The national post is tendering for tray-handling robots in its sorting centres, and I want us to supply the straight axes: an enclosed linear slide driven by a servo, about 400 a year. They buy motors and limit switches under separate contracts, so we ship without either but with places for both. The motor is fixed: a 1 kW servo with a 130 mm square frame, a 110 mm register, four M8 on a 145 mm circle and a 22 x 55 mm shaft with an 8 mm key. It gives 4.77 Nm at 2000 rpm and 14.3 Nm at peak, and weighs about 8 kg.

The slide lies flat and carries 25 kg over 600 mm between its end stops, at up to 2 m/s. It should push 300 N all day within the motor's rated torque and come back to a spot within 0.1 mm. If the controls fail at full speed, the stops have to catch the load. The tender also asks for 10,000 km from the bearings, ordinary catalogue parts wherever things wear, and a drive that can be adjusted without taking the slide off the robot. It works indoors in paper dust, and labels falling from above mustn't land on the running parts.

Room is tight: 1400 mm long and 180 mm high with the motor on, and 210 mm wide along the stroke with everything that sticks out. Some robot frames can only be reached from above and some only from below, so it must bolt down either way. Two fitters lift it in, so keep it under 30 kg without the motor. Lowest price wins most of the points, so aim for a factory cost under €950.

---

## What the trays and the servo ask

There are four load cases:

- **Steady push:** 300 N at the carriage.
- **Peak torque:** 14.3 Nm at the motor, including a stall.
- **Payload:** 25 kg, about 250 N, on the carriage.
- **Runaway at 2 m/s:** carriage (about 3.7 kg) plus load gives 28.7 × 2² / 2 = 57 J. With rotor and belts I allow 70 J.

## One motor, two limits

At 2000 rpm, 2 m/s needs at least 60 mm of travel per motor turn. For 300 N from 4.77 Nm, travel per turn must stay below 2π × 4.77 / 300 = 100 mm, before losses. I choose 80 mm: 1500 rpm at full speed and 375 N before losses.

A 24-tooth AT5 pulley moves its belt 120 mm a turn, and a 36:54 belt reduction brings that to 80 mm.

| Choice | Taken | Rejected, and why |
|---|---|---|
| Drive | toothed belt | 20 mm lead ball screw: 0.67 m/s at 2000 rpm |
| Ratio | 3:2 before a 24-tooth pulley | direct on 24 teeth: 250 N. Direct on 16 teeth: eight in mesh hold about 840 N, against 1120 N at peak |
| Motor place | level with the drive shaft, beyond the pulley box | above it: 96 + 131.7 + 65 = 293 mm high |
| Guides | inside the body, 72 mm apart | outside: 135 + 2 × 34 = 203 mm before any carriage wall or switch bracket |
| Cover | fixed, with a slot along each side | sliding steel strip: it wears too, and must be led through the carriage |
| Body | extrusion | milled from solid: a 30 kg billet for each base, too large a share of €950 |

The carriage's wings reach out through the side slots and rise to 150 mm. A tool plate across them clears the cover's highest screw heads by 1.8 mm.

## The pull, from motor to idler

At peak the short belt pulls 14.3 / 0.02865 = 500 N; it has 16 teeth in mesh, and twelve of them already bear 840 N. The drive shaft gets 21.5 Nm, so the main belt pulls 21.5 / 0.0191 = 1120 N, against 1260 N at rest. A 20 mm belt does for the first; a 30 mm belt does for the second only at rest, hence the motor's cap below.

The main belt is set to 950 N a strand. With the carriage at the drive end, its two paths to the drive pulley are about 170 and 1790 mm long, so the short one takes 0.91 of any pull. The drive pulley then sees about 2.8 kN. The bearing in the square cover carries about 2.05 kN of it, 29.5 mm from the pulley's middle: 60 Nm, or about 150 MPa on the 17 mm shaft at its keyseat. C45 steel bears that once, but the shaft turns under it: its fatigue strength at the keyseat's notch isn't shown and has to be worked out before release.

One drive bearing (6003) is held endwise; the other (6202) floats by 1 mm. The 6202 sits on a 15 mm journal so that the drive pulley can slip over it.

The idler turns on two 6000 bearings on a fixed pin. At 950 N each, their rated life is (4.55 / 0.95)³ = 110 million turns, or 13,000 km. Two screws through the end cap draw the idler fork back, and two more lock it to the base.

The motor plate slides 3 mm to slacken the short belt and 2 mm to tighten it. The pulley box is 132 mm long, so the servo still clears it by 1.7 mm with the belt slack.

## Catching a runaway

Two polyurethane bumpers, 25 mm in diameter, stand 15 mm proud at each end and meet the carriage's end faces. I estimate 11 mm of squeeze and an 18 kN peak. At the far end that force passes through the idler housing into the end cap's four M8 screws.

## Pieces and processes at 400 a year

An extrusion die pays back at this volume. Casting tools for the box and plates are harder to justify, so those are milled.

| Pieces | Material | Process | What it asks of the shape |
|---|---|---|---|
| Base, top cover, carriage | 6063-T6 | extruded, milled, anodised | constant section; stock on the base's and carriage's working faces |
| End plates, idler housing, pulley box, bearing cover, motor plate | 6061-T6 | milled, anodised | related bores cut in one set-up |
| Bearing retainer | 6061-T6 | turned, drilled, anodised | nose and rim in one chucking |
| Fork, belt clamps, caps | 6061-T6 | milled, anodised | open slots and channels |
| Pulleys | 6061-T6 toothed bar | sawn, turned; keyed ones broached | hubs turned below the teeth |
| Pulley flanges | DC01 | pressed | plain flared rings |
| Drive shaft, idler pin | C45 | turned, milled, ground | stepped diameters |
| Spacers, end washers | 11SMnPb30 | turned | plain rings |
| Adjuster block | S235 | milled | square block |
| Reduction cover, switch brackets, flag | 304 | laser-cut; the first two bent | relieved or open corners |

Aluminium also decides the mass: base and top cover weigh about 9 kg, and the same sections in steel would take some 26 of the 30 kg.

## Bought parts, switches and cables

Rails, ball blocks, belts, bearings, bumpers, keys and screws are catalogue items. The slide carries no cable; the motor's leads leave from the motor. Two brackets slide in a side groove and take slotted optical switches. They are shipped parked and must be slid inward until the carriage's flag meets the switches.

## Building and adjusting it

1. Rails, blocks and carriage go on the open base.
2. The pulley box, already on its end plate, is bolted on, then shaft and drive pulley.
3. The idler goes in with its fork, then the end cap. The belt is threaded, the square bearing cover closed, and the belt clamped and tensioned.
4. The idler housing drops over the idler.
5. The motor plate and large pulley follow. The motor pulley is clamped to the servo on the bench and enters through the plate.
6. The reduction cover and the top cover go on last.

The main belt is adjusted from the end cap, with the fork's lock screws reached through two holes in the housing's roof. The short belt has one jack screw, under a cover held by four screws.

## Check against the brief

- **Travel, 600 mm:** met, 600 mm between bumpers.
- **Speed, 2 m/s:** met, at 1500 of the motor's 2000 rpm.
- **Steady push, 300 N:** met if the drive is at least 80% efficient with the brush strips' drag counted in; to be tested.
- **Payload, 25 kg:** centred, it puts about 63 N on each of four blocks at 154 × 72 mm, against ratings of several kN. With the real load's overhang it isn't shown; to be worked out and tested.
- **Motor fit and peak torque:** the motor fits, and its 8 kg put about 10 Nm on the plate, and, with the weight itself, up to some 55 N on each of four M6 screws that clamp with several kN; its full peak is not met at full speed, and the capped peak is to be tested. At rest the main belt's teeth bear 1260 N against 1120 N, but at full speed only an estimated 925 N, so a sudden jam may make the belt skip. I therefore cap the motor at 10 Nm, which pulls 1120 × 10 / 14.3 = 783 N. The post must be asked whether it accepts that, and the slide's manual must give it as a limit to set in the controller before the first run at speed; what the rotor's momentum adds in a jam has to be tested.
- **Places for limit switches:** met, with one bracket for each end of travel, once slid inward.
- **Repeatability, 0.1 mm:** to be tested.
- **Runaway:** not shown. A motor still driving adds up to 1120 × 0.011 = 12 J, so the 70 J must be worked out again with the servo's rotor. The bumpers stand above the end screws, so the upper two take about 18 × 98 / 79 = 22 kN; their threads in the base must be checked by calculation, and then the stop tested. Inspect and home the axis afterwards.
- **Bearings, 10,000 km:** to be tested. The idler's reach 13,000 km at standing tension, but a constant 300 N push at the far stop would cut that to about 9,000 km. Over full strokes the same push adds about 72 N on average, which leaves (4.55 / 1.022)³ = 88 million turns, or 10,600 km. The drive shaft's 6202 bears about 1.65 kN under a constant 300 N push at the drive stop: (7.65 / 1.65)³ = 100 million turns, or 12,000 km. The ball blocks' life can be worked out once the post gives the load's overhang.
- **Catalogue wear parts:** not met for the toothed pulleys and the idler. Guides, belts, drive bearings and bumpers are catalogue parts; the toothed pulleys are our own, and the idler's is changed whole in the field, because its bearings are pressed and glued in. Before release the post must be asked whether it accepts both as spares from us; if not, catalogue pulleys have to be bored to fit, the main belt narrowed to the 25 mm that the widest stocked AT5 pulleys take, and the motor's cap lowered to 10 × 25 / 30 = 8.3 Nm.
- **Adjustable in place:** met for both belts.
- **Labels and dust:** met for labels from above, as the top is closed but for two 8 mm holes over the idler fork; not met for dust. The side slots are 41 mm high and unsealed, so dust gets in and only the blocks' and bearings' own seals resist it. Catalogue brush strips must close both slots before release. Still to be worked out are their seats, and how the bristles close round the carriage's wings, which are 20 mm thick in the slots, with 8 mm free below them and 13 mm above. The strips' drag comes out of the 75 N that the motor has for losses, and the dust that still passes has to be tested. The robot also needs guarding against hands.
- **Length, 1400 mm:** met, 1269 mm with motor at full take-up, which leaves 131 mm for its plugs.
- **Height, 180 mm:** met, 161 mm at the motor, with its plugs turned away from the slide.
- **Width along the stroke, 210 mm:** met, 189 mm over wing and switch brackets.
- **Bolting from either side:** met, ten M6 each way; from above, the top cover comes off first.
- **Mass, 30 kg:** met by estimate, 21 to 24 kg; weigh the first one.
- **Cost, €950:** not costed; suppliers' prices are needed before release. Extrusions, catalogue guides and toothed bar serve it.

The model doesn't have these changes yet: it lacks the brush strips, and still has our own toothed pulleys and the 30 mm main belt.

Three points stay open:

- At 14.3 Nm, a stall at the drive end can take 1020 N from a strand set to 950 N, leaving it slack. More tension would load the drive shaft and bearings further. At 10 Nm the stall takes only 0.91 × 783 = 710 N.
- The switches trip 16 mm before the bumpers, which is no braking distance at 2 m/s, so the controller needs its own limits.
- The motor plate stands 6 mm above the tool face, so a wide, low load may overhang the carriage there by only about 44 mm, or 33 mm with the bumpers squeezed. The post must be asked how far its trays reach; if farther, the tool plate must lift them clear.

design.py (build123d, millimetres) builds the pieces and their assembly, and ends with product, the parts list, where each made piece names the folder of its shop programs. Its other words: bodies: what moves as one, the first standing still; joins: how the copies of a body hold; joints: a tree, each at 0 in the pose drawn; flexible: thin and springy; stops: copies that meet at the end of a range; couples: gears, screws, belts and cables; order: each copy with the way it comes from, and how far; show: about six seconds of the product at work; stands: false if it is held, hung or bolted down; mounted: what a wall, door or bench holds; set: formed after fitting; hosted: borne by the machine named in part_of; part_of: the larger machine; in_place: wound, tied or threaded where it sits; carries: the load of its use; yearly: how many are made in a year; spec: the ratings, loads, sizes and flows of such a product; drives: what moves each axis; tools: tool points with their payload; tolerances: datums, sizes and fits that matter, by piece. Part 1 of 2:

FILE: design.py
"""Enclosed belt-driven linear module, 135 mm wide, with a folded 3:2 belt reduction; sold without motor and sensors."""

import math

from build123d import *


# ---- Main sizes: x across the body, y along it from the outer face of the drive end plate, z up
WIDTH = 135
HEIGHT = 146
LENGTH = 1000
END_T = 26
AXIS_Z = 96  # height of all three shafts
DRIVE_Y = -70
IDLER_Y = 935
CARRIAGE_Y = 725  # a whole number of belt teeth from the idler
HALF = WIDTH / 2

# ---- Threads and screw holes
PITCHES = {4: 0.7, 5: 0.8, 6: 1.0, 8: 1.25}
TAP_DRILL = {4: 3.3, 5: 4.2, 6: 5.0, 8: 6.8}
CLEARANCE = {4: 4.5, 5: 5.5, 6: 6.6, 8: 9.0}
COUNTERBORE = {4: 8, 5: 10, 6: 11, 8: 15}
COUNTERSINK = {4: 9, 6: 13.5, 8: 18}  # ISO 10642
DRILL_PAST = 3  # pitches of drilled hole under a blind thread
DRILL_POINT = 0.3  # of its diameter
DOWEL_D, DOWEL_L, DOWEL_DEPTH = 6, 16, 9  # ISO 2338
LEAD_IN = 0.5
FIT = 0.02  # slip fit, off the shaft
PRESS = 0.025  # middle of the P7 seats of the idler's bearings, whose outer rings turn under load in aluminium
JOURNAL_OVER = 0.005  # middle of the drive shaft's k5 journals

# ---- Base extrusion
BASE_L = LENGTH - 2 * END_T
BASE_H, BASE_CHAMFER, BASE_EDGE, BASE_WALL = 87, 2.5, 0.5, 3.5
HEAD_W, HEAD_Z = 13.5, 72  # bead along the top of each wall
CHANNEL_W, FLOOR_T = 56, 10
FOOT_X, FOOT_W, FOOT_T = 47.5, 10, 12  # a rib on the floor of each chamber, for M6 fixings from below and for the end dowels
SEAT_Z, SEAT_T, SHOULDER_H = 64, 10, 2  # rail seats
SEAT_RELIEF = 0.5  # the second rail and its blocks stand clear of their shoulders
SLOT_Z, SLOT_MOUTH, SLOT_LIP, SLOT_W, SLOT_DEPTH = 36, 4.6, 2, 7.4, 7.2  # for DIN 557 M4 square nuts
BAND_Z, BAND_W, BAND_DEPTH = 44.5, 5, 1.2
LINE_Z, LINE_DEPTH = 69, 0.5
PORTS = [(s * x, z) for x, z in ((61.5, 79.5), (58.5, 9.5)) for s in (-1, 1)]  # M8 screws of the end plates
PORT_DEPTH = 20
MOUNT_X, MOUNT_ROWS, MOUNT_SINK = (49, 249, 449, 649, 799), 44, 4  # M6 fixings in the floor: screws and driver pass beside the belt
BASE_DOWELS = (149, 749)  # the side datum, on the base's centre line
END_DOWELS = [(s * FOOT_X, 6.5) for s in (-1, 1)]  # they set both end plates to the base
END_DOWEL_SLOT = (DOWEL_D + 1, DOWEL_D + FIT)  # each plate has a hole for the first and a slot for the second

# ---- Guides: size 15 low profile rails with two blocks each
RAIL_X, RAIL_W, RAIL_H, RAIL_Y = 36, 15, 12.5, 36
RAIL_PITCH, RAIL_HOLES, RAIL_END, RAIL_SINK = 60, 14, 30, 5.3
RAIL_L = (RAIL_HOLES - 1) * RAIL_PITCH + 2 * RAIL_END
RAIL_SCREWS = [RAIL_END + k * RAIL_PITCH for k in range(RAIL_HOLES)]
BLOCK_W, BLOCK_L, BLOCK_STEEL_L, BLOCK_H, BLOCK_CLEAR = 34, 56.8, 39.8, 24, 4.5
BLOCK_HOLES, BLOCK_THREAD, BLOCK_Y = 26, 6, 77

# ---- Top cover
COVER_L, COVER_T, COVER_R, LIP_Z = 912, 3.5, 15.5, 128
COVER_LINE_X, COVER_SCREW_X, COVER_SCREW_Y = 50, 27, 18
SHOULDER_LINE = 45  # degrees up the cover's round shoulder, where a second fine groove runs
END_H, CROWN_W, CROWN_R = HEIGHT - COVER_T, WIDTH - 2 * COVER_T - 0.6, COVER_R - COVER_T  # the drive end plate's top, under the cover
LEDGE_Z = END_H - CROWN_R
COVER_NOTCH, COVER_NOTCH_Z = END_T + 0.3, LEDGE_Z + 0.3
COVER_THREAD, COVER_SLIDE = 10, 1.5

# ---- Carriage
CARRIAGE_L, CARRIAGE_W, WING_T, WING_CHAMFER = 230, 174, 17.5, 2.5  # the wing on the +x side mirrors the other
ARM_Z, ARM_TOP, WING_Z = 95, 115, HEIGHT + 4  # a tool plate passes 1.8 over the heads of the cover's tail screws
DECK_Z, DECK_W = 109, 110
PAD_Z = SEAT_Z + BLOCK_H
RIB_W, RIB_H = 4, 3
BLOCK_SINK = 10
BLOCK_SCREWS = [(a * BLOCK_Y + b * BLOCK_HOLES / 2, c * RAIL_X + d * BLOCK_HOLES / 2) for c in (-1, 1) for d in (-1, 1) for a in (-1, 1) for b in (-1, 1)]
TOOL_ROWS, TOOL_X, TOOL_THREAD = 154, (-90, -45, 45, 90), 12
TOOL_HOLES = [(x, s * TOOL_ROWS / 2) for s in (-1, 1) for x in TOOL_X]
TOOL_DOWELS = [(0, s * TOOL_ROWS / 2) for s in (-1, 1)]

# ---- AT5 belts and pulleys: 3:2, then 120 mm a turn, gives 80 mm a motor turn and 2 m/s at 1500 rpm
# A 1 kW servo's peak of 14.3 N m pulls 500 N in the short belt and 1120 N in the main belt; twelve teeth of each bear 840 and 1260 N
PITCH, TOOTH_H, TOOTH_TIP, FLANK, BELT_BACK, CORD = 5, 1.2, 2.4, 25, 1.5, 0.6
GROOVE_W = 2.6  # at its floor
MAIN_TEETH, SMALL_TEETH, LARGE_TEETH = 24, 36, 54
MAIN_BELT_W, SHORT_BELT_W = 30, 20
MAIN_FACE, SHORT_FACE = MAIN_BELT_W + 2, SHORT_BELT_W + 2
CENTRES = 131.72  # of the 490 mm belt
MOTOR_Y = DRIVE_Y - CENTRES
FLANGES = {MAIN_TEETH: (44, 32), SMALL_TEETH: (63, 50)}  # outside and bore
FLANGE_T, FLANGE_PLAY, FLARE, FLARE_PAST, FLARE_R = 1.2, 0.15, 15, 0.8, 2.4  # ISO 5294: the rim is flared from just past the teeth's tips
SWAGE_OVER, SWAGE_T = 1, 0.8
COLLAR = FLANGE_T + SWAGE_T
MAIN_PULLEY_L = MAIN_FACE + 2 * COLLAR
HUB_L, LARGE_HUB_D = 10, 32
LARGE_RIM_D, LARGE_RECESS = 72, 11
MOTOR_SHAFT_D, MOTOR_KEY, MOTOR_KEYWAY = 22, 8, 3.3  # H7 bore and keyway for the 22 x 55 shaft and 8 x 7 key of a 130 mm frame servo
SMALL_HUB_D, SMALL_HUB_L = 48, 18  # the motor pulley's clamp hub, set 14 from the servo's flange
JAW_L, JAW_GAP, JAW_SLIT, JAW_ROOT = 14, 3, 1.5, 4
HUB_SCREW_X, HUB_SCREW_SEAT = -17.5, 10  # M6, tightened to 9 N m
SHORT_BELT_X = 99


def pitch_r(teeth):
    return teeth * PITCH / (2 * math.pi)


def tip_r(teeth):
    return pitch_r(teeth) - CORD


# ---- Belt clamps
CLAMP_TEETH, CLAMP_W, CLAMP_R, CLAMP_Y = 11, 54, 4, 30
CLAMP_L = CLAMP_TEETH * PITCH + 1
NEST_Z, NEST_PLAY = DECK_Z - 1.5, 0.2  # each clamp lies in a nest in the carriage's deck
CLAMP_T = AXIS_Z + tip_r(MAIN_TEETH) - NEST_Z
CLAMP_DEPTH, CLAMP_FLANK = 1.3, 30
CLAMP_HOLES = [(x, y) for x in (-15, 15) for y in (-22, 22)]
CAP_T, CAP_CHANNEL, CLAMP_THREAD = 6, MAIN_BELT_W + 1, 10
CAP_SQUEEZE = 0.25  # on the belt's back, once the cap seats

# ---- End plates and bumpers
END_SINK = 8.5
END_LIFT = 0.5  # both plates stand clear of the mounting face
WINDOW_W, WINDOW_H, WINDOW_R = 38, 52, 8.5  # the belt's way
END_POCKET_W, END_POCKET_H, END_POCKET_Z, END_POCKET_DEPTH = 96, 50, 34, 20  # lightening pocket
BUMPER_D, BUMPER_L, BUMPER_STUD, BUMPER_X, BUMPER_Z = 25, 25, 8, 36, 98.5  # solid, 90 Shore A, on an M6 stud: a pair takes 70 J, the full load at 2 m/s, in about 11 mm
BUMPER_SINK, BUMPER_ROOM, BUMPER_THREAD = 10, 35, BUMPER_STUD + 1.5  # they stand in a recess, with room to swell
BUMPERS = [(s * BUMPER_X, BUMPER_Z) for s in (-1, 1)]

# ---- Idler housing: it hangs on the end cap, just clear of the base, carries the cover, and runs on lower behind it
TAIL_Y = COVER_L - END_T
TAIL_L, TAIL_W, TAIL_Z, TAIL_TOP, TAIL_R = LENGTH - END_T - TAIL_Y, 106, SEAT_Z + SHOULDER_H + 0.6, 134, 2
CAVITY_W, CAVITY_TOP, CAVITY_R = 88, 124, 12
TAIL_SCREWS, TAIL_SINK, TAIL_THREAD = [(s * x, z) for x, z in ((48.5, 73), (44, 125)) for s in (-1, 1)], 16, 12
TAIL_DOWELS = [(s * 25, (CAVITY_TOP + TAIL_TOP) / 2) for s in (-1, 1)]
END_CAP_SHOULDER, END_CAP_R = 90, 6
STOP_GAP = BUMPER_L - BUMPER_SINK + CARRIAGE_L / 2  # from an end wall to the middle of the carriage, at its stop
TRAVEL = (END_T + STOP_GAP - CARRIAGE_Y, TAIL_Y - STOP_GAP - CARRIAGE_Y)

# ---- Pulley box and bearing cover
BOX_X, BOX_W, BOX_H, BOX_R, BOX_CHAMFER = -36, 90, 100, 7, 2
BOX_L = 132  # a little short, so that a servo 131 square clears it with the belt slack
BOX_FACE = BOX_X + BOX_W
BOX_BORE, BOX_DEPTH, PILOT_D, PILOT_L = 82, 70, 84, 4
TUNNEL_L = 42
BOX_SCREWS = [(BOX_X + BOX_W / 2 + x, AXIS_Z + z) for x in (-35, 35) for z in (-27, 27)]
BOX_DOWELS = [(BOX_X + BOX_W / 2 + x, AXIS_Z - 12) for x in (-35, 35)]
BOX_SINK, BOX_THREAD = 12, 13
LID_T, LID_R, LID_SCREWS, LID_CHAMFER = 12, 10, 80, 0.8
LID_THREAD, LID_HUB_D, LID_HUB_L, LID_RECESS_D, LID_FLOOR = 15, 48, 12, 28, 4

# ---- Drive shaft
SHAFT_D, BEARING_D, BEARING_W = 17, 35, 10  # 6003
FREE_JOURNAL_D, FREE_BEARING_W = 15, 11  # 6202: the drive pulley slips over this journal
SPACER_D, SHORT_SPACER_L, BEARING_SHOULDER_D = 21, 6, 30
CLIP_T, CLIP_B, CLIP_LUG, CLIP_GROOVE_D, CLIP_GROOVE_W = 1.5, 3.4, 5.4, 37, 1.6  # DIN 472 circlip for a 35 bore
KEY_W, KEY_L, KEY_SEAT, KEYWAY = 5, 28, 3, 2.3  # DIN 6885 A
END_WASHER_T, SHAFT_THREAD, SHAFT_SHORT = 7, 14, 0.5  # its screws are tightened to 7 N m
RETAINER_D, RETAINER_H, RETAINER_NOSE, RETAINER_PCD, RETAINER_FOOT, RETAINER_THREAD = 56, 33, 2, 45, 8, 10
RETAINER_ANGLES = (-135, -55, 55, 135)  # its screws fit one way only, with the jack screw's thread toward the body
FIXED_BEARING_X = BOX_FACE - RETAINER_NOSE - BEARING_W
CLIP_X = FIXED_BEARING_X - CLIP_T
FREE_BEARING_X = -MAIN_PULLEY_L / 2 - SHORT_SPACER_L - FREE_BEARING_W
LARGE_PULLEY_X = SHORT_BELT_X - SHORT_FACE / 2
LONG_SPACER_L = LARGE_PULLEY_X - FIXED_BEARING_X - BEARING_W
SHAFT_ENDS = (FREE_BEARING_X + SHAFT_SHORT, LARGE_PULLEY_X + SHORT_FACE + HUB_L - SHAFT_SHORT)
KEY_X = (0, LARGE_PULLEY_X + (HUB_L + SHORT_FACE) / 2)

# ---- Motor plate, for a 130 mm frame servo: 110 H7 register and four M8 on a 145 circle
PLATE_Y, PLATE_L, PLATE_H, PLATE_T, PLATE_R, PLATE_CHAMFER = -6, 256, 120, 23, 2, 1
REGISTER_D, REGISTER_DEPTH, OPENING_D, MOTOR_PCD = 110, 6.5, 84, 145
MOTOR_HOLES = [(-CENTRES + a * MOTOR_PCD / 8**0.5, b * MOTOR_PCD / 8**0.5) for a in (-1, 1) for b in (-1, 1)]
JACK_HOLES = [(-CENTRES - 41, s * 46) for s in (-1, 1)]
PLATE_FLOOR, PLATE_POCKET_D, PLATE_CHANNEL = 13, 96, 62
PLATE_SLACK, PLATE_TAKE_UP = 3, 2  # the plate slides toward the body and away from it
PLATE_SLIDE, SLIDE_X = PLATE_SLACK + PLATE_TAKE_UP, (PLATE_TAKE_UP - PLATE_SLACK) / 2
PLATE_SEAT_W, PLATE_GUIDE = 14, RETAINER_D + 0.1
PLATE_HOLES = [(x, s * 44) for x in (-50, 42) for s in (-1, 1)]  # a key reaches them past the tensioned belt
PLATE_SLOTS = [(x + SLIDE_X, y) for x, y in PLATE_HOLES]
# The jack screw draws the adjuster block toward the retainer; a straight key reaches it along the body's side
ADJUSTER_X, ADJUSTER_Z, ADJUSTER_L, ADJUSTER_W, ADJUSTER_H, ADJUSTER_SCREWS = 50, PLATE_T - 3, 38, 12, 13, 28
ADJUSTER_PLAY, ADJUSTER_THREAD, JACK_Z = 0.1, 9, 28

# ---- Reduction cover
HOOD_L, HOOD_H, HOOD_T, HOOD_BEND, HOOD_SEAM = 252, 118, 1, 1, 0.2
PILLAR_L, PILLAR_AF, PILLAR_THREAD, HOOD_GAP = 70, 7, 8, 0.3
PILLARS = [(56, s * 48) for s in (-1, 1)] + [(-178, s * 30) for s in (-1, 1)]  # from the drive shaft
HOOD_DEPTH = PILLAR_L + HOOD_T - HOOD_GAP
HOOD_Y = PLATE_Y - HOOD_L / 2
HOOD_HOLES = [(DRIVE_Y + x - HOOD_Y, y) for x, y in PILLARS]

# ---- Idler
PIN_D, IDLER_BEARING_D, IDLER_BEARING_W, IDLER_BORE = 10, 26, 8, 22  # 6000
MOUTH_D, MOUTH_L = 27, 4  # the seats begin well inside the lips that are swaged over the flanges
IDLER_SPAN = MAIN_PULLEY_L - 2 * (MOUTH_L + IDLER_BEARING_W)  # between the bearings
PIN_COLLAR_D, PIN_COLLAR_L = 14, IDLER_SPAN - 0.2
FORK_GAP, FORK_ARM, FORK_W, FORK_FOOT, FORK_H = MAIN_PULLEY_L + 4, 10, 86, 8, 40
FORK_FRONT, FORK_BACK, FORK_SLIDE, FORK_LOCK, SADDLE_LEAD_IN = 14, 31, 10, 6, 1
FORK_X = (FORK_GAP + FORK_ARM) / 2
IDLER_SPACER_BORE, IDLER_END_PLAY = PIN_D + 0.2, 0.4
IDLER_SPACER_X = IDLER_SPAN / 2 + IDLER_BEARING_W
IDLER_SPACER_L = (FORK_GAP - IDLER_END_PLAY) / 2 - IDLER_SPACER_X
PIN_L, PIN_FLAT, PIN_THREAD = FORK_GAP + 2 * FORK_ARM, 3.5, 9
TENSION_SINK, TENSION_THREAD = 6, 18.5
ACCESS_D = 8  # holes in the housing's roof, over the fork's screws

# ---- Sensor brackets and flag. The empty brackets stand parked; with switches on, they are slid in to y = 210 and 802, where the blade meets them
SHEET_T, SHEET_BEND, FLAG_T = 1.5, 1.5, 2
BRACKET_Y, BRACKET_L, BRACKET_UP, BRACKET_DOWN, BRACKET_R, BRACKET_SCREWS = (154, 884), 140, 8, 16, 5, 86
SHELF_L, SHELF_W, SHELF_UP, SHELF_R, RELIEF = 112, 34, 9.5, 3, 1.5
SENSOR_PITCH, SENSOR_HOLE_D = 19, 3.4  # two M3, either side of the slot of an L-shaped optical switch
SENSOR_HOLES = [(x, (CARRIAGE_W + FLAG_T + s * SENSOR_PITCH) / 2 - HALF) for x in (-8, 8) for s in (-1, 1)]
FLAG_Z, FLAG_W, FLAG_UP, FLAG_DOWN, FLAG_SCREWS, FLAG_THREAD = 114, 52, 6, 30, 32, 8
BLADE_Y, BLADE_W, BLADE_DOWN, FLAG_R = 62, 24, 59, 2

BOTTOM = (Align.CENTER, Align.CENTER, Align.MIN)
TOP = (Align.CENTER, Align.CENTER, Align.MAX)


# ---------------------------------------------------------------- Features that many pieces share
def tapped(size, depth):
    """A blind tapped hole at the current locations."""
    Cylinder(size / 2, depth, align=TOP, mode=Mode.SUBTRACT)
    Cylinder(TAP_DRILL[size] / 2, depth + DRILL_PAST * PITCHES[size], align=TOP, mode=Mode.SUBTRACT)


def bored(d, depth, lead_in=0):
    """A plain hole at the current locations, with a chamfer at its mouth."""
    Cylinder(d / 2, depth, align=TOP, mode=Mode.SUBTRACT)
    if lead_in:
        Cone(d / 2, d / 2 + lead_in, lead_in, align=TOP, mode=Mode.SUBTRACT)


def counterbored(size, sink, depth):
    bored(CLEARANCE[size], depth)
    bored(COUNTERBORE[size], sink)


def countersunk(size, depth):
    bored(CLEARANCE[size], depth, (COUNTERSINK[size] - CLEARANCE[size]) / 2)


def outline(points):
    """A face through (x, y) or (x, y, corner radius) points."""
    with BuildSketch() as sketch:
        Polygon(*[p[:2] for p in points], align=None)
        for x, y, r in (p for p in points if len(p) > 2 and p[2]):
            fillet(sketch.vertices().sort_by_distance((x, y, 0))[0], r)
    face = sketch.sketch.face()
    return face if face.normal_at().Z > 0 else -face


def both_sides(half):
    """The points of a right half, and then their mirror images."""
    return half + [(-p[0], *p[1:]) for p in reversed(half)]


def turned(profile):
    """A solid of revolution about z from (radius, z) points."""
    with BuildPart() as part:
        with BuildSketch(Plane.XZ):
            add(outline(profile))
        revolve(axis=Axis.Z)
    return part.part


def square(side):
    return [(a * side / 2, b * side / 2) for a in (-1, 1) for b in (-1, 1)]


def facing(origin, way, x_dir=None):
    """A place whose z points the given way."""
    return Location(Plane(origin=origin, x_dir=x_dir, z_dir=way))


# ---------------------------------------------------------------- Body
def base_section(stock=0):
    """The extrusion; stock is what the die leaves on the underside and the rail seats."""
    shoulder, top = RAIL_X + RAIL_W / 2 - stock, SEAT_Z + SHOULDER_H
    inner, head, channel, lip = HALF - BASE_WALL, HALF - HEAD_W, CHANNEL_W / 2, HALF - SLOT_LIP
    slot = [(HALF, -SLOT_MOUTH / 2), (lip, -SLOT_MOUTH / 2), (lip, -SLOT_W / 2), (HALF - SLOT_DEPTH, -SLOT_W / 2)]
    half = [
        (HALF - BASE_EDGE - stock, -stock), (HALF, BASE_EDGE),
        *[(x, SLOT_Z + z) for x, z in slot], *[(x, SLOT_Z - z) for x, z in reversed(slot)],
        (HALF, BAND_Z - BAND_W / 2), (HALF - BAND_DEPTH, BAND_Z + BAND_W / 2 - BAND_DEPTH), (HALF, BAND_Z + BAND_W / 2),
        (HALF, LINE_Z - LINE_DEPTH), (HALF - LINE_DEPTH, LINE_Z), (HALF, LINE_Z + LINE_DEPTH),
        (HALF, BASE_H - BASE_CHAMFER), (HALF - BASE_CHAMFER, BASE_H), (head, BASE_H, 1), (head, HEAD_Z, 4),
        (inner - 1, HEAD_Z, 2), (inner - 1, top, 2), (shoulder, top), (shoulder, SEAT_Z + stock),
        (channel, SEAT_Z + stock), (channel, FLOOR_T, 0.5),
    ]
    boss_x, boss_z = FOOT_X + FOOT_W / 2, PORTS[3][1] + 7.5
    foot = FOOT_X - FOOT_W / 2
    nut_x, nut_z = HALF - SLOT_DEPTH - 3, SLOT_W / 2 + 3
    chamber = [
        (channel + BASE_WALL, BASE_WALL, 3), (foot, BASE_WALL, 2), (foot, FOOT_T, 2), (boss_x, FOOT_T, 1), (boss_x, boss_z, 3), (inner, boss_z, 2),
        (inner, SLOT_Z - nut_z, 2), (nut_x, SLOT_Z - nut_z, 2), (nut_x, SLOT_Z + nut_z, 2), (inner, SLOT_Z + nut_z, 2),
        (inner, top - 4, 3), (RAIL_X + 11, top - 4, 3), (RAIL_X + 6, SEAT_Z - SEAT_T, 3), (channel + BASE_WALL, SEAT_Z - SEAT_T, 2),
    ]
    with BuildSketch() as section:
        add(outline(both_sides(half)))
        add(outline(chamber), mode=Mode.SUBTRACT)
        add(outline([(-x, z, r) for x, z, r in chamber]), mode=Mode.SUBTRACT)
        with Locations(*PORTS):
            Circle(TAP_DRILL[8] / 2, mode=Mode.SUBTRACT)
    return section.sketch


BASE_RAIL_HOLES = [(RAIL_Y - END_T + x, s * RAIL_X) for s in (-1, 1) for x in RAIL_SCREWS]
BASE_FORK_HOLES = [(IDLER_Y + FORK_LOCK - END_T, s * RAIL_X) for s in (-1, 1)]
BASE_MOUNTS = [(x, s * MOUNT_ROWS / 2) for s in (-1, 1) for x in MOUNT_X]
BASE_FEET = [(x, s * FOOT_X) for s in (-1, 1) for x in MOUNT_X]


def make_base():
    """Along x from the drive end."""
    with BuildPart() as part:
        with BuildSketch(Plane.YZ):
            add(base_section())
        extrude(amount=BASE_L)
        with Locations((BASE_L / 2, -RAIL_X, SEAT_Z)):
            Box(BASE_L, RAIL_W + 2 * SEAT_RELIEF, SHOULDER_H, align=BOTTOM, mode=Mode.SUBTRACT)
        for size, holes in ((4, BASE_RAIL_HOLES), (5, BASE_FORK_HOLES)):
            with Locations(*[(x, y, SEAT_Z) for x, y in holes]):
                bored(size, SEAT_T + 1)
        with Locations(*[(x, y, FLOOR_T) for x, y in BASE_MOUNTS]):
            counterbored(6, MOUNT_SINK, FLOOR_T)
        with Locations(*[(x, y, FOOT_T) for x, y in BASE_FEET]):
            bored(6, FOOT_T)
        with Locations(*[(x, 0, FLOOR_T) for x in BASE_DOWELS]):
            bored(DOWEL_D, FLOOR_T)
        for x, way in ((0, -1), (BASE_L, 1)):
            with Locations(*[facing((x, y, z), (way, 0, 0)) for y, z in PORTS]):
                bored(8, PORT_DEPTH)
            with Locations(*[facing((x, y, z), (way, 0, 0)) for y, z in END_DOWELS]):
                bored(DOWEL_D, DOWEL_DEPTH, LEAD_IN)
                with Locations((0, 0, -DOWEL_DEPTH)):
                    Cone(0, DOWEL_D / 2, DRILL_POINT * DOWEL_D, align=TOP, mode=Mode.SUBTRACT)
    return part.part


def cover_section():
    line = [(COVER_LINE_X + LINE_DEPTH, HEIGHT), (COVER_LINE_X, HEIGHT - LINE_DEPTH), (COVER_LINE_X - LINE_DEPTH, HEIGHT)]
    half = [(HALF - COVER_T, END_H, COVER_R - COVER_T), (HALF - COVER_T, LIP_Z, 0.8), (HALF, LIP_Z, 0.8), (HALF, HEIGHT, COVER_R), *line]
    with BuildSketch() as section:
        add(outline(both_sides(half)))
        for side in (-1, 1):
            with Locations(Location((side * (HALF - COVER_R), HEIGHT - COVER_R), 90 - side * (90 - SHOULDER_LINE)) * Pos(COVER_R, 0)):
                RegularPolygon(LINE_DEPTH, 4, mode=Mode.SUBTRACT)
    return section.sketch.face()


COVER_HOLES, COVER_SLOTS = ([(x, s * COVER_SCREW_X) for s in (-1, 1)] for x in (COVER_SCREW_Y, COVER_L - END_T / 2))


def make_top_cover():
    """Along x; the lips are cut back where it lies on the drive end plate."""
    with BuildPart() as part:
        with BuildSketch(Plane.YZ):
            add(cover_section())
        extrude(amount=COVER_L)
        with Locations((COVER_NOTCH / 2, 0, COVER_NOTCH_Z)):
            Box(COVER_NOTCH, WIDTH, COVER_R, align=TOP, mode=Mode.SUBTRACT)
        with Locations(*[(x, y, HEIGHT) for x, y in COVER_HOLES]):
            countersunk(4, COVER_T)
        with BuildSketch(Plane.XY.offset(HEIGHT)):
            with Locations(*COVER_SLOTS):
                SlotCenterToCenter(COVER_SLIDE, CLEARANCE[4])
        extrude(amount=-COVER_T, mode=Mode.SUBTRACT)
    return part.part


def end_plate_blank(corners):
    """What both end plates share. The inner face lies at z = 0, and y is the height."""
    with BuildPart() as part:
        with BuildSketch():
            add(outline(corners))
        extrude(amount=END_T)
        with Locations(*[(x, y, END_T) for x, y in PORTS]):
            counterbored(8, END_SINK, END_T)
        with BuildSketch():
            with Locations((0, END_POCKET_Z)):
                RectangleRounded(END_POCKET_W, END_POCKET_H, WINDOW_R)
        extrude(amount=END_POCKET_DEPTH, mode=Mode.SUBTRACT)
        with Locations(facing((*END_DOWELS[0], 0), (0, 0, -1))):
            bored(DOWEL_D, DOWEL_DEPTH, LEAD_IN)
        with BuildSketch():
            with Locations(END_DOWELS[1]):
                SlotOverall(*END_DOWEL_SLOT)
        extrude(amount=DOWEL_DEPTH, mode=Mode.SUBTRACT)
        chamfer(part.edges(Select.LAST).group_by(Axis.Z)[0], LEAD_IN)
    return part.part


def bumper_and_cover_threads(cover_z):
    with Locations(*[facing((x, y, BUMPER_SINK), (0, 0, -1)) for x, y in BUMPERS]):
        tapped(6, BUMPER_THREAD)
    with Locations(*[facing((s * COVER_SCREW_X, END_H, cover_z), (0, 1, 0)) for s in (-1, 1)]):
        tapped(4, COVER_THREAD)


def make_drive_end_plate():
    with BuildPart() as part:
        add(end_plate_blank(both_sides([(HALF, END_LIFT), (HALF, LEDGE_Z), (CROWN_W / 2, LEDGE_Z), (CROWN_W / 2, END_H, CROWN_R)])))
        with BuildSketch():
            with Locations((0, AXIS_Z)):
                RectangleRounded(WINDOW_W, WINDOW_H, WINDOW_R)
        extrude(amount=END_T, mode=Mode.SUBTRACT)
        with BuildSketch():
            with Locations((0, BUMPER_Z)):
                SlotCenterToCenter(2 * BUMPER_X, BUMPER_ROOM)
        extrude(amount=BUMPER_SINK, mode=Mode.SUBTRACT)
        with Locations(*[facing((x, y, 0), (0, 0, -1)) for x, y in BOX_SCREWS]):
            counterbored(6, BOX_SINK, END_T)
        with Locations(*[(x, y, END_T) for x, y in BOX_DOWELS]):
            bored(DOWEL_D, DOWEL_DEPTH, LEAD_IN)
        bumper_and_cover_threads(END_T - COVER_SCREW_Y)
    return part.part


END_CAP_OUTLINE = both_sides([(HALF, END_LIFT), (HALF, END_CAP_SHOULDER, TAIL_R), (TAIL_W / 2, END_CAP_SHOULDER, END_CAP_R), (TAIL_W / 2, TAIL_TOP, TAIL_R)])
TENSION_HOLES = [(s * FORK_X, AXIS_Z) for s in (-1, 1)]


def make_end_cap():
    with BuildPart() as part:
        add(end_plate_blank(END_CAP_OUTLINE))
        for sink, holes in ((TENSION_SINK, TENSION_HOLES), (TAIL_SINK, TAIL_SCREWS)):
            with Locations(*[(x, y, END_T) for x, y in holes]):
                counterbored(5, sink, END_T)
        with Locations(*[facing((x, y, 0), (0, 0, -1)) for x, y in TAIL_DOWELS]):
            bored(DOWEL_D, DOWEL_DEPTH, LEAD_IN)
    return part.part


TAIL_OUTLINE = both_sides([(TAIL_W / 2, TAIL_Z), (TAIL_W / 2, END_H, TAIL_R)])
ARCH_TOP, STEP_TOP = AXIS_Z + WINDOW_H / 2, BUMPER_Z + BUMPER_ROOM / 2
ACCESS_HOLES = [(s * RAIL_X, IDLER_Y + FORK_LOCK - TAIL_Y) for s in (-1, 1)]


def make_idler_housing():
    """Open below, it drops over the belt and the idler. The face toward the carriage lies at z = 0, and y is the height."""
    with BuildPart() as part:
        with BuildSketch():
            add(outline(TAIL_OUTLINE))
        extrude(amount=TAIL_L)
        with Locations((0, TAIL_TOP, END_T)):
            Box(TAIL_W, END_H, TAIL_L, align=(Align.CENTER, Align.MIN, Align.MIN), mode=Mode.SUBTRACT)
        with Locations((0, STEP_TOP, 0)):
            Box(TAIL_W, END_H, BUMPER_SINK, align=(Align.CENTER, Align.MAX, Align.MIN), mode=Mode.SUBTRACT)
        for start, width, top, r in ((0, WINDOW_W, ARCH_TOP, WINDOW_R), (END_T, CAVITY_W, CAVITY_TOP, CAVITY_R)):
            with BuildSketch(Plane.XY.offset(start)):
                add(outline(both_sides([(width / 2, TAIL_Z), (width / 2, top, r)])))
            extrude(amount=TAIL_L, mode=Mode.SUBTRACT)
        with Locations(*[(x, y, TAIL_L) for x, y in TAIL_SCREWS]):
            tapped(5, TAIL_THREAD)
        with Locations(*[(x, y, TAIL_L) for x, y in TAIL_DOWELS]):
            bored(DOWEL_D, DOWEL_DEPTH, LEAD_IN)
        with Locations(*[facing((x, TAIL_TOP, z), (0, 1, 0)) for x, z in ACCESS_HOLES]):
            bored(ACCESS_D, TAIL_TOP - CAVITY_TOP + CAVITY_R)
        bumper_and_cover_threads(END_T / 2)
    return part.part


# ---------------------------------------------------------------- Carriage
def carriage_section(stock=0):
    """The extrusion; stock is what the die leaves on the block seats and the wings' tops."""
    side, wing, rib = CARRIAGE_W / 2, CARRIAGE_W / 2 - WING_T, RAIL_X - BLOCK_W / 2
    pad, top = RAIL_X + BLOCK_W / 2, WING_Z + stock
    return outline(both_sides([
        (rib - RIB_W, ARM_Z, 2), (rib - RIB_W, PAD_Z - RIB_H, 0.8), (rib + stock, PAD_Z - RIB_H), (rib + stock, PAD_Z - stock),
        (pad, PAD_Z - stock), (pad, ARM_Z, 2), (side, ARM_Z, 1), (side, WING_Z - WING_CHAMFER),
        (side - WING_CHAMFER - stock, top), (wing, top), (wing, ARM_TOP, 2),
        (DECK_W / 2 + ARM_TOP - DECK_Z, ARM_TOP, 2), (DECK_W / 2, DECK_Z, 2),
    ]))


CARRIAGE_CLAMP_HOLES = [(s * CLAMP_Y + x, y) for s in (-1, 1) for x, y in CLAMP_HOLES]
NEST = (CLAMP_L + NEST_PLAY, CLAMP_W + NEST_PLAY, CLAMP_R)


def make_carriage():
    """Along x, about its middle."""
    with BuildPart() as part:
        with BuildSketch(Plane.YZ):
            add(carriage_section())
        extrude(amount=CARRIAGE_L / 2, both=True)
        with Locations((0, -RAIL_X, PAD_Z)):
            Box(CARRIAGE_L, BLOCK_W + 2 * SEAT_RELIEF, RIB_H, align=TOP, mode=Mode.SUBTRACT)
        with BuildSketch(Plane.XY.offset(NEST_Z)):
            with GridLocations(2 * CLAMP_Y, 0, 2, 1):
                RectangleRounded(*NEST)
        extrude(amount=DECK_Z - NEST_Z, mode=Mode.SUBTRACT)
        chamfer(part.edges(Select.LAST).group_by(Axis.Z)[-1], LEAD_IN)
        with Locations(*[(x, y, DECK_Z) for x, y in BLOCK_SCREWS]):
            counterbored(4, BLOCK_SINK, DECK_Z - PAD_Z)
        with Locations(*[(x, y, NEST_Z) for x, y in CARRIAGE_CLAMP_HOLES]):
            tapped(4, CLAMP_THREAD)
        with Locations(*[(x, y, WING_Z) for x, y in TOOL_HOLES]):
            tapped(6, TOOL_THREAD)
        with Locations(*[(x, y, WING_Z) for x, y in TOOL_DOWELS]):
            bored(DOWEL_D, DOWEL_DEPTH, LEAD_IN)
        with Locations(*[facing((s * FLAG_SCREWS / 2, CARRIAGE_W / 2, FLAG_Z), (0, 1, 0)) for s in (-1, 1)]):
            tapped(4, FLAG_THREAD)
    return part.part


def make_belt_clamp():
    """The belt's teeth lie in the cross grooves."""
    with BuildPart() as part:
        with BuildSketch():
            RectangleRounded(CLAMP_L, CLAMP_W, CLAMP_R)
        extrude(amount=CLAMP_T)
        with BuildSketch(Plane.XY.offset(CLAMP_T - CLAMP_DEPTH)):
            with GridLocations(PITCH, 0, CLAMP_TEETH, 1):
                SlotCenterToCenter(CAP_CHANNEL, TOOTH_TIP, rotation=90)
        extrude(amount=CLAMP_DEPTH, taper=-CLAMP_FLANK, mode=Mode.SUBTRACT)
        with Locations(*[(x, y, CLAMP_T) for x, y in CLAMP_HOLES]):
            bored(CLEARANCE[4], CLAMP_T)
    return part.part


def make_clamp_cap():
    """Its channel presses on the belt's back."""
    with BuildPart() as part:
        with BuildSketch():
            RectangleRounded(CLAMP_L, CLAMP_W, CLAMP_R)
        extrude(amount=CAP_T)
        Box(CLAMP_L, CAP_CHANNEL, BELT_BACK - CAP_SQUEEZE, align=BOTTOM, mode=Mode.SUBTRACT)
        with Locations(*[(x, y, CAP_T) for x, y in CLAMP_HOLES]):
            bored(CLEARANCE[4], CAP_T)
    return part.part


FLAG_OUTLINE = [
    (-FLAG_W / 2, FLAG_UP, FLAG_R), (-FLAG_W / 2, -FLAG_DOWN, FLAG_R), (BLADE_Y - BLADE_W, -FLAG_DOWN, FLAG_R), (BLADE_Y - BLADE_W, -BLADE_DOWN, FLAG_R),
    (BLADE_Y, -BLADE_DOWN, FLAG_R), (BLADE_Y, ARM_Z - FLAG_Z + 1, FLAG_R), (FLAG_W / 2, ARM_Z - FLAG_Z + 1, FLAG_R), (FLAG_W / 2, FLAG_UP, FLAG_R),
]


def make_sensor_flag():
    with BuildPart() as part:
        with BuildSketch():
            add(outline(FLAG_OUTLINE))
            with GridLocations(FLAG_SCREWS, 0, 2, 1):
                Circle(CLEARANCE[4] / 2, mode=Mode.SUBTRACT)
        extrude(amount=FLAG_T)
    return part.part


BRACKET_BEND_Y = SHELF_UP - SHEET_T - SHEET_BEND
BRACKET_EAR = [
    (BRACKET_L / 2, -BRACKET_DOWN, BRACKET_R), (BRACKET_L / 2, BRACKET_UP, BRACKET_R), (SHELF_L / 2 + RELIEF, BRACKET_UP),
    (SHELF_L / 2 + RELIEF, BRACKET_BEND_Y - RELIEF, 0.6), (SHELF_L / 2, BRACKET_BEND_Y - RELIEF, 0.6),
]


def make_sensor_bracket():
    """The face at z = 0 lies on the base; the shelf takes a slotted optical switch."""
    with BuildPart() as part:
        with BuildSketch():
            add(outline(both_sides([*BRACKET_EAR, (SHELF_L / 2, BRACKET_BEND_Y)])))
            with GridLocations(BRACKET_SCREWS, 0, 2, 1):
                Circle(CLEARANCE[4] / 2, mode=Mode.SUBTRACT)
        extrude(amount=SHEET_T)
        with BuildSketch(Plane.YZ):
            with Locations((BRACKET_BEND_Y, SHEET_T + SHEET_BEND)):
                Circle(SHEET_T + SHEET_BEND)
                Circle(SHEET_BEND, mode=Mode.SUBTRACT)
                Rectangle(SHELF_W, SHELF_W, align=(Align.MIN, Align.MAX), mode=Mode.INTERSECT)
        extrude(amount=SHELF_L / 2, both=True)
        with BuildSketch(Plane.XZ.offset(-SHELF_UP)):
            add(outline(both_sides([(SHELF_L / 2, SHEET_T + SHEET_BEND), (SHELF_L / 2, SHELF_W, SHELF_R)])))
            with Locations(*SENSOR_HOLES):
                Circle(SENSOR_HOLE_D / 2, mode=Mode.SUBTRACT)
        extrude(amount=SHEET_T)
    return part.part


# ---------------------------------------------------------------- Drive end: z lies along the shafts, x toward the body
BOX_OUTLINE = [(-DRIVE_Y, -BOX_H / 2), (-DRIVE_Y, BOX_H / 2), (-DRIVE_Y - BOX_L, BOX_H / 2, BOX_R), (-DRIVE_Y - BOX_L, -BOX_H / 2, BOX_R)]
RETAINER_HOLES = [(RETAINER_PCD / 2 * math.cos(a), RETAINER_PCD / 2 * math.sin(a)) for a in map(math.radians, RETAINER_ANGLES)]


def make_pulley_box():
    """The bearing cover lies on z = 0."""
    with BuildPart() as part:
        with BuildSketch():
            add(outline(BOX_OUTLINE))
        extrude(amount=BOX_W)
        chamfer([e for e in part.edges().group_by(Axis.Z)[0] if e.center().X < -DRIVE_Y - 1], BOX_CHAMFER)
        with Locations(facing((0, 0, 0), (0, 0, -1))):
            bored(BOX_BORE, BOX_DEPTH)
            bored(PILOT_D, PILOT_L + 1, LEAD_IN)
            with Locations(*square(LID_SCREWS)):
                tapped(8, LID_THREAD)
        with Locations((0, 0, BOX_W)):
            bored(BEARING_D, BOX_W - BOX_DEPTH, LEAD_IN)
            with Locations(*RETAINER_HOLES):
                tapped(4, RETAINER_THREAD)
            with Locations(*PLATE_HOLES):
                tapped(6, BOX_THREAD)
        with Locations((0, 0, CLIP_X - BOX_X + CLIP_GROOVE_W)):
            bored(CLIP_GROOVE_D, CLIP_GROOVE_W)
        with BuildSketch(Plane.YZ.offset(-DRIVE_Y)):
            with Locations((0, -BOX_X)):
                RectangleRounded(WINDOW_H, WINDOW_W, WINDOW_R)
        extrude(amount=-TUNNEL_L, mode=Mode.SUBTRACT)
        with Locations(*[facing((-DRIVE_Y, z - AXIS_Z, x - BOX_X), (1, 0, 0)) for x, z in BOX_SCREWS]):
            tapped(6, BOX_THREAD)
        with Locations(*[facing((-DRIVE_Y, z - AXIS_Z, x - BOX_X), (1, 0, 0)) for x, z in BOX_DOWELS]):
            bored(DOWEL_D, DOWEL_DEPTH, LEAD_IN)
    return part.part


LID_SEAT_L = FREE_BEARING_W + 1  # the free bearing floats


def make_bearing_cover():
    """Its outer face lies at z = 0."""
    with BuildPart() as part:
        with BuildSketch():
            RectangleRounded(BOX_H, BOX_H, LID_R)
        extrude(amount=LID_T)
        chamfer(part.edges().group_by(Axis.Z)[0], LID_CHAMFER)
        with Locations((0, 0, LID_T)):
            Cylinder((PILOT_D - 2 * FIT) / 2, PILOT_L, align=BOTTOM)
        chamfer(part.edges().group_by(Axis.Z)[-1], LEAD_IN)
        with Locations((0, 0, LID_T)):
            Cylinder(LID_HUB_D / 2, LID_HUB_L, align=BOTTOM)
        with Locations((0, 0, LID_T + LID_HUB_L)):
            bored(LID_RECESS_D, LID_T + LID_HUB_L - LID_FLOOR)
            bored(BEARING_D, LID_SEAT_L, LEAD_IN)
        with Locations(*[facing((x, y, 0), (0, 0, -1)) for x, y in square(LID_SCREWS)]):
            countersunk(8, LID_T)
    return part.part


def make_bearing_retainer():
    """Its nose holds the fixed bearing; its rim guides the motor plate and has the jack screw's thread."""
    bore, nose, rim = BEARING_SHOULDER_D / 2, (BEARING_D - 2 * FIT) / 2, RETAINER_D / 2
    with BuildPart() as part:
        add(turned([
            (bore, -RETAINER_NOSE), (nose - LEAD_IN, -RETAINER_NOSE), (nose, LEAD_IN - RETAINER_NOSE), (nose, 0), (rim, 0),
            (rim, RETAINER_H - LEAD_IN), (rim - LEAD_IN, RETAINER_H), (bore, RETAINER_H),
        ]))
        with Locations(*[(x, y, RETAINER_H) for x, y in RETAINER_HOLES]):
            counterbored(4, RETAINER_H - RETAINER_FOOT, RETAINER_H)
        with Locations(facing((rim, 0, JACK_Z), (1, 0, 0))):
            bored(5, rim)
    return part.part


PLATE_MIDDLE = PLATE_Y - PLATE_L / 2 - DRIVE_Y
ADJUSTER_HOLES = [(ADJUSTER_X, s * ADJUSTER_SCREWS / 2) for s in (-1, 1)]


def make_motor_plate():
    """About the drive shaft; the motor's face lies at z = 0."""
    with BuildPart() as part:
        with BuildSketch():
            with Locations((PLATE_MIDDLE, 0)):
                RectangleRounded(PLATE_L, PLATE_H, PLATE_R)
        extrude(amount=PLATE_T)
        chamfer(part.edges().group_by(Axis.Z)[0], PLATE_CHAMFER)
        with BuildSketch(Plane.XY.offset(PLATE_FLOOR)):
            with Locations((-CENTRES, 0)):
                Circle(PLATE_POCKET_D / 2)
            SlotCenterPoint(((PLATE_TAKE_UP - CENTRES) / 2, 0), (PLATE_TAKE_UP, 0), PLATE_CHANNEL)
            with Locations(*PLATE_SLOTS):
                SlotCenterToCenter(PLATE_SLIDE, PLATE_SEAT_W)
        extrude(amount=PLATE_T, mode=Mode.SUBTRACT)
        with BuildSketch():
            with Locations((SLIDE_X, 0)):
                SlotCenterToCenter(PLATE_SLIDE, PLATE_GUIDE)
            with Locations(*PLATE_SLOTS):
                SlotCenterToCenter(PLATE_SLIDE, CLEARANCE[6])
        extrude(amount=PLATE_T, mode=Mode.SUBTRACT)
        with BuildSketch(Plane.XY.offset(ADJUSTER_Z)):
            with Locations((ADJUSTER_X, 0)):
                SlotCenterToCenter(ADJUSTER_L, ADJUSTER_W + ADJUSTER_PLAY, rotation=90)
        extrude(amount=PLATE_T, mode=Mode.SUBTRACT)
        with Locations(*[(x, y, ADJUSTER_Z) for x, y in ADJUSTER_HOLES]):
            tapped(4, ADJUSTER_THREAD)
        with Locations(facing((-CENTRES, 0, 0), (0, 0, -1))):
            bored(OPENING_D, PLATE_T)
            bored(REGISTER_D, REGISTER_DEPTH, PLATE_CHAMFER)
        for size, holes in ((8, MOTOR_HOLES), (6, JACK_HOLES)):
            with Locations(*[facing((x, y, 0), (0, 0, -1)) for x, y in holes]):
                bored(size, PLATE_T, PLATE_CHAMFER)
        with Locations(*[(x, y, PLATE_T) for x, y in PILLARS]):
            tapped(4, PILLAR_THREAD + 2)
    return part.part


def make_adjuster_block():
    with BuildPart() as part:
        Box(ADJUSTER_L, ADJUSTER_W, ADJUSTER_H, align=BOTTOM)
        with Locations(*[(s * ADJUSTER_SCREWS / 2, 0, ADJUSTER_H) for s in (-1, 1)]):
            bored(CLEARANCE[4], ADJUSTER_H)
        with Locations(facing((0, ADJUSTER_W / 2, JACK_Z - ADJUSTER_Z), (0, 1, 0))):
            bored(CLEARANCE[5], ADJUSTER_W)
    return part.part


HOOD_R = HOOD_BEND + HOOD_T
HOOD_END_W = HOOD_H - 2 * (HOOD_T + HOOD_SEAM)


def make_reduction_cover():
    """A folded tray with its back on z = 0; the long walls lap over the short ones."""
    with BuildPart() as part:
        for plane, span, run, wall in ((Plane.YZ, HOOD_H, HOOD_L, HOOD_L), (Plane.XZ, HOOD_L, HOOD_H, HOOD_END_W)):
            with BuildSketch(plane):
                add(outline(both_sides([(span / 2, 0, HOOD_R), (span / 2, HOOD_DEPTH), (span / 2 - HOOD_T, HOOD_DEPTH), (span / 2 - HOOD_T, HOOD_T, HOOD_BEND)])))
            extrude(amount=run / 2 - HOOD_R, both=True)
            with BuildSketch(plane):
                with Locations(*[(s * (span - HOOD_T) / 2, HOOD_R) for s in (-1, 1)]):
                    Rectangle(HOOD_T, HOOD_DEPTH - HOOD_R, align=(Align.CENTER, Align.MIN))
            extrude(amount=wall / 2, both=True)
        with Locations(*[(x, y, HOOD_T) for x, y in HOOD_HOLES]):
            bored(CLEARANCE[4], HOOD_T)
    return part.part


# ---------------------------------------------------------------- Shafts and pulleys, about z
def tooth_line(teeth):
    """Round the AT5 grooves of a pulley, with one on the +x side; between them it stands clear of the tips."""
    floor = math.sqrt((tip_r(teeth) - TOOTH_H) ** 2 - GROOVE_W**2 / 8)
    flank = [(floor + up, GROOVE_W / 2 + up * math.tan(math.radians(FLANK))) for up in (0, TOOTH_H + 0.1)]
    groove = [Vector(x, -y) for x, y in reversed(flank)] + [Vector(x, y) for x, y in flank]
    return Wire.make_polygon([point.rotate(Axis.Z, 360 * k / teeth) for k in range(teeth) for point in groove])


def toothed(profile, teeth, face):
    """A turned blank with its grooves cut across the face, which lies about z = 0."""
    with BuildPart() as part:
        add(turned(profile))
        waste = Face(Wire.make_circle(pitch_r(teeth)), [tooth_line(teeth)])
        extrude(Pos(0, 0, -face / 2) * waste, amount=face, dir=(0, 0, 1), mode=Mode.SUBTRACT)
    return part.part


def lip_sizes(teeth):
    """The diameters of a flange's seat, and of the lip that is swaged over it."""
    bore = FLANGES[teeth][1]
    return bore - FLANGE_PLAY, bore + SWAGE_OVER


def flange_seats(teeth, face, raw=(0, 0)):
    """The outside of a flanged pulley."""
    def side(way, longer):
        seat, swage = (d / 2 for d in lip_sizes(teeth))
        lip = [(seat, face / 2 + COLLAR + longer)] if longer else [(seat, face / 2 + FLANGE_T), (swage, face / 2 + FLANGE_T), (swage, face / 2 + COLLAR)]
        return [(r, way * z) for r, z in [(tip_r(teeth), face / 2), (seat, face / 2), *lip]]

    return side(-1, raw[0])[::-1] + side(1, raw[1])


def bore_line(d, start, end):
    """A bore with a lead-in at each mouth, from its end back to its start."""
    return [(d / 2 + LEAD_IN, end), (d / 2, end - LEAD_IN), (d / 2, start + LEAD_IN), (d / 2 + LEAD_IN, start)]


def keyway(bore, width, depth):
    Box(bore / 2 + depth, width, 4 * MAIN_FACE, align=(Align.MIN, Align.CENTER, Align.CENTER), mode=Mode.SUBTRACT)


def make_drive_pulley(raw=0):
    end = MAIN_PULLEY_L / 2 + raw
    with BuildPart() as part:
        add(toothed(flange_seats(MAIN_TEETH, MAIN_FACE, (raw, raw)) + bore_line(SHAFT_D, -end, end), MAIN_TEETH, MAIN_FACE))
        keyway(SHAFT_D, KEY_W, KEYWAY)
    return part.part


def idler_bore(end):
    """From one end inward: the mouth, a lead-in, the bearing's seat and its shoulder."""
    seat, start = (IDLER_BEARING_D - PRESS) / 2, MAIN_PULLEY_L / 2 - MOUTH_L
    return [(MOUTH_D / 2, end), (MOUTH_D / 2, start + LEAD_IN), (seat, start), (seat, IDLER_SPAN / 2), (IDLER_BORE / 2, IDLER_SPAN / 2)]


def make_idler_pulley(raw=0):
    half = idler_bore(MAIN_PULLEY_L / 2 + raw)
    return toothed(flange_seats(MAIN_TEETH, MAIN_FACE, (raw, raw)) + half + [(r, -z) for r, z in reversed(half)], MAIN_TEETH, MAIN_FACE)


SMALL_HUB_END = -SHORT_FACE / 2 - COLLAR - SMALL_HUB_L
HUB_SCREW_Z = SMALL_HUB_END + JAW_L / 2

def make_motor_pulley(raw=(0, 0)):
    """The hub points at the motor. Two slits part it into jaws, which a screw draws onto the shaft."""
    outside, r = flange_seats(SMALL_TEETH, SHORT_FACE, raw), SMALL_HUB_D / 2
    hub = [(r, SMALL_HUB_END), (r, outside[0][1])]
    with BuildPart() as part:
        add(toothed(hub + outside + bore_line(MOTOR_SHAFT_D, SMALL_HUB_END, outside[-1][1]), SMALL_TEETH, SHORT_FACE))
        keyway(MOTOR_SHAFT_D, MOTOR_KEY, MOTOR_KEYWAY)
        with Locations(facing((HUB_SCREW_X, r, HUB_SCREW_Z), (0, 1, 0))):
            counterbored(6, r - HUB_SCREW_SEAT, r)
            bored(6, SMALL_HUB_D)
        with Locations((JAW_ROOT, 0, SMALL_HUB_END + JAW_L)):
            Box(SMALL_HUB_D, SMALL_HUB_D + 2, JAW_SLIT, align=(Align.MAX, Align.CENTER, Align.MIN), mode=Mode.SUBTRACT)
        with Locations((0, 0, SMALL_HUB_END)):
            Box(SMALL_HUB_D, JAW_GAP, JAW_L, align=(Align.MAX, Align.CENTER, Align.MIN), mode=Mode.SUBTRACT)
    return part.part


def make_large_pulley():
    """The hub points away from the box; the other side is dished."""
    face, hub, tip, rim = SHORT_FACE / 2, LARGE_HUB_D / 2, tip_r(LARGE_TEETH), LARGE_RIM_D / 2
    profile = [(hub, -face - HUB_L), (hub, -face), (tip, -face), (tip, face), (rim, face), (rim, face - LARGE_RECESS), (hub, face - LARGE_RECESS), (hub, face)]
    with BuildPart() as part:
        add(toothed(profile + bore_line(SHAFT_D, -face - HUB_L, face), LARGE_TEETH, SHORT_FACE))
        keyway(SHAFT_D, KEY_W, KEYWAY)
    return part.part


def flange_faces(teeth, inner, outer):
    """A flange's two faces between two radii, each from the inside out; the first guides the belt."""
    knee, slope = tip_r(teeth) + FLARE_PAST, math.tan(math.radians(FLARE))
    back_knee = knee - FLANGE_T * math.tan(math.radians(FLARE / 2))
    return [[(inner, z), (r, z, bend), (outer, z + (outer - r) * slope)] for r, z, bend in ((knee, 0, FLARE_R + FLANGE_T), (back_knee, FLANGE_T, FLARE_R))]


def flange(teeth):
    """It lies on z = 0 against the pulley's teeth, and flares away from them."""
    outside, bore = FLANGES[teeth]
    front, back = flange_faces(teeth, bore / 2, outside / 2)
    return turned(front + back[::-1])


def make_pulley_flange():
    return flange(MAIN_TEETH)


def make_motor_pulley_flange():
    return flange(SMALL_TEETH)


def shaft_profile():
    """Journals a light press fit, pulley seats a slip fit, and a collar between drive pulley and fixed bearing."""
    (start, end), seat, collar = SHAFT_ENDS, (SHAFT_D - FIT) / 2, SPACER_D / 2
    free, fixed = (FREE_JOURNAL_D + JOURNAL_OVER) / 2, (SHAFT_D + JOURNAL_OVER) / 2
    step, past = start + FREE_BEARING_W, FIXED_BEARING_X + BEARING_W
    return [
        (free - LEAD_IN, start), (free, start + LEAD_IN), (free, step), (seat - LEAD_IN, step), (seat, step + LEAD_IN),
        (seat, MAIN_PULLEY_L / 2), (collar, MAIN_PULLEY_L / 2), (collar, FIXED_BEARING_X), (fixed, FIXED_BEARING_X),
        (fixed, past), (seat, past), (seat, end - LEAD_IN), (seat - LEAD_IN, end),
    ]


def make_drive_shaft():
    """z = 0 lies in the middle of the drive pulley."""
    start, end = SHAFT_ENDS
    with BuildPart() as part:
        add(turned([(0, start), *shaft_profile(), (0, end)]))
        with BuildSketch(Plane.YZ.offset(SHAFT_D / 2 - KEY_SEAT)):
            with Locations(*[(0, z) for z in KEY_X]):
                SlotOverall(KEY_L, KEY_W, rotation=90)
        extrude(amount=KEY_W, mode=Mode.SUBTRACT)
        with Locations(facing((0, 0, start), (0, 0, -1)), (0, 0, end)):
            tapped(6, SHAFT_THREAD)
    return part.part


def sleeve(outside, bore, length):
    with BuildPart() as part:
        Cylinder(outside / 2, length, align=BOTTOM)
        Hole(bore / 2)
    return part.part


SPACER_BORE = SHAFT_D + 0.2


def make_short_spacer():
    return sleeve(SPACER_D, SPACER_BORE, SHORT_SPACER_L)


def make_long_spacer():
    return sleeve(SPACER_D, SPACER_BORE, LONG_SPACER_L)


def make_end_washer():
    with BuildPart() as part:
        Cylinder(SPACER_D / 2, END_WASHER_T, align=BOTTOM)
        with Locations((0, 0, END_WASHER_T)):
            countersunk(6, END_WASHER_T)
    return part.part


def make_idler_pin():
    """About its middle. The collar is shut in between the two bearings; each end has a flat and a hole for its screw."""
    r, end = (PIN_D - FIT) / 2, PIN_L / 2
    half = [(PIN_COLLAR_D / 2, PIN_COLLAR_L / 2), (r, PIN_COLLAR_L / 2), (r, end - LEAD_IN), (r - LEAD_IN, end), (0, end)]
    with BuildPart() as part:
        add(turned([(x, -z) for x, z in reversed(half)] + half))
        with Locations(*[facing((0, PIN_FLAT, s * FORK_X), (0, 1, 0), (1, 0, 0)) for s in (-1, 1)]):
            Box(PIN_D, FORK_ARM, PIN_D, align=BOTTOM, mode=Mode.SUBTRACT)
            bored(CLEARANCE[4], PIN_D)
    return part.part


def make_idler_spacer():
    """Between a bearing's inner ring and the fork's arm: it keeps the bearing in its seat, and the pulley off the arm."""
    with BuildPart() as part:
        Cylinder(PIN_COLLAR_D / 2, IDLER_SPACER_L, align=BOTTOM)
        chamfer(part.edges().filter_by(GeomType.CIRCLE), LEAD_IN)
        Hole(IDLER_SPACER_BORE / 2)
    return part.part


FORK_AXIS = AXIS_Z - SEAT_Z


def make_idler_fork():
    """It stands on the rail seats. The pin drops into a saddle in each arm, over the origin."""
    arm = FORK_GAP / 2 + FORK_ARM
    with BuildPart() as part:
        with BuildSketch(Plane.XZ.offset(FORK_FRONT)):
            add(outline(both_sides([(FORK_W / 2, 0), (FORK_W / 2, FORK_FOOT), (arm, FORK_FOOT), (arm, FORK_H), (FORK_GAP / 2, FORK_H), (FORK_GAP / 2, FORK_FOOT)])))
        extrude(amount=-FORK_FRONT - FORK_BACK)
        with BuildSketch():
            with Locations(*[(s * RAIL_X, FORK_LOCK) for s in (-1, 1)]):
                SlotCenterToCenter(FORK_SLIDE, CLEARANCE[5], rotation=90)
        extrude(amount=FORK_FOOT, mode=Mode.SUBTRACT)
        with BuildSketch(Plane.YZ):
            add(outline(both_sides([(PIN_D / 2, FORK_AXIS), (PIN_D / 2, FORK_H - SADDLE_LEAD_IN), (PIN_D / 2 + SADDLE_LEAD_IN, FORK_H)])))
            with Locations((0, FORK_AXIS)):
                Circle(PIN_D / 2)
        extrude(amount=arm, both=True, mode=Mode.SUBTRACT)
        with Locations(*[(s * FORK_X, 0, FORK_AXIS) for s in (-1, 1)]):
            tapped(4, PIN_D / 2 + PIN_THREAD)
        with Locations(*[facing((s * FORK_X, FORK_BACK, FORK_AXIS), (0, 1, 0)) for s in (-1, 1)]):
            tapped(5, TENSION_THREAD)
    return part.part
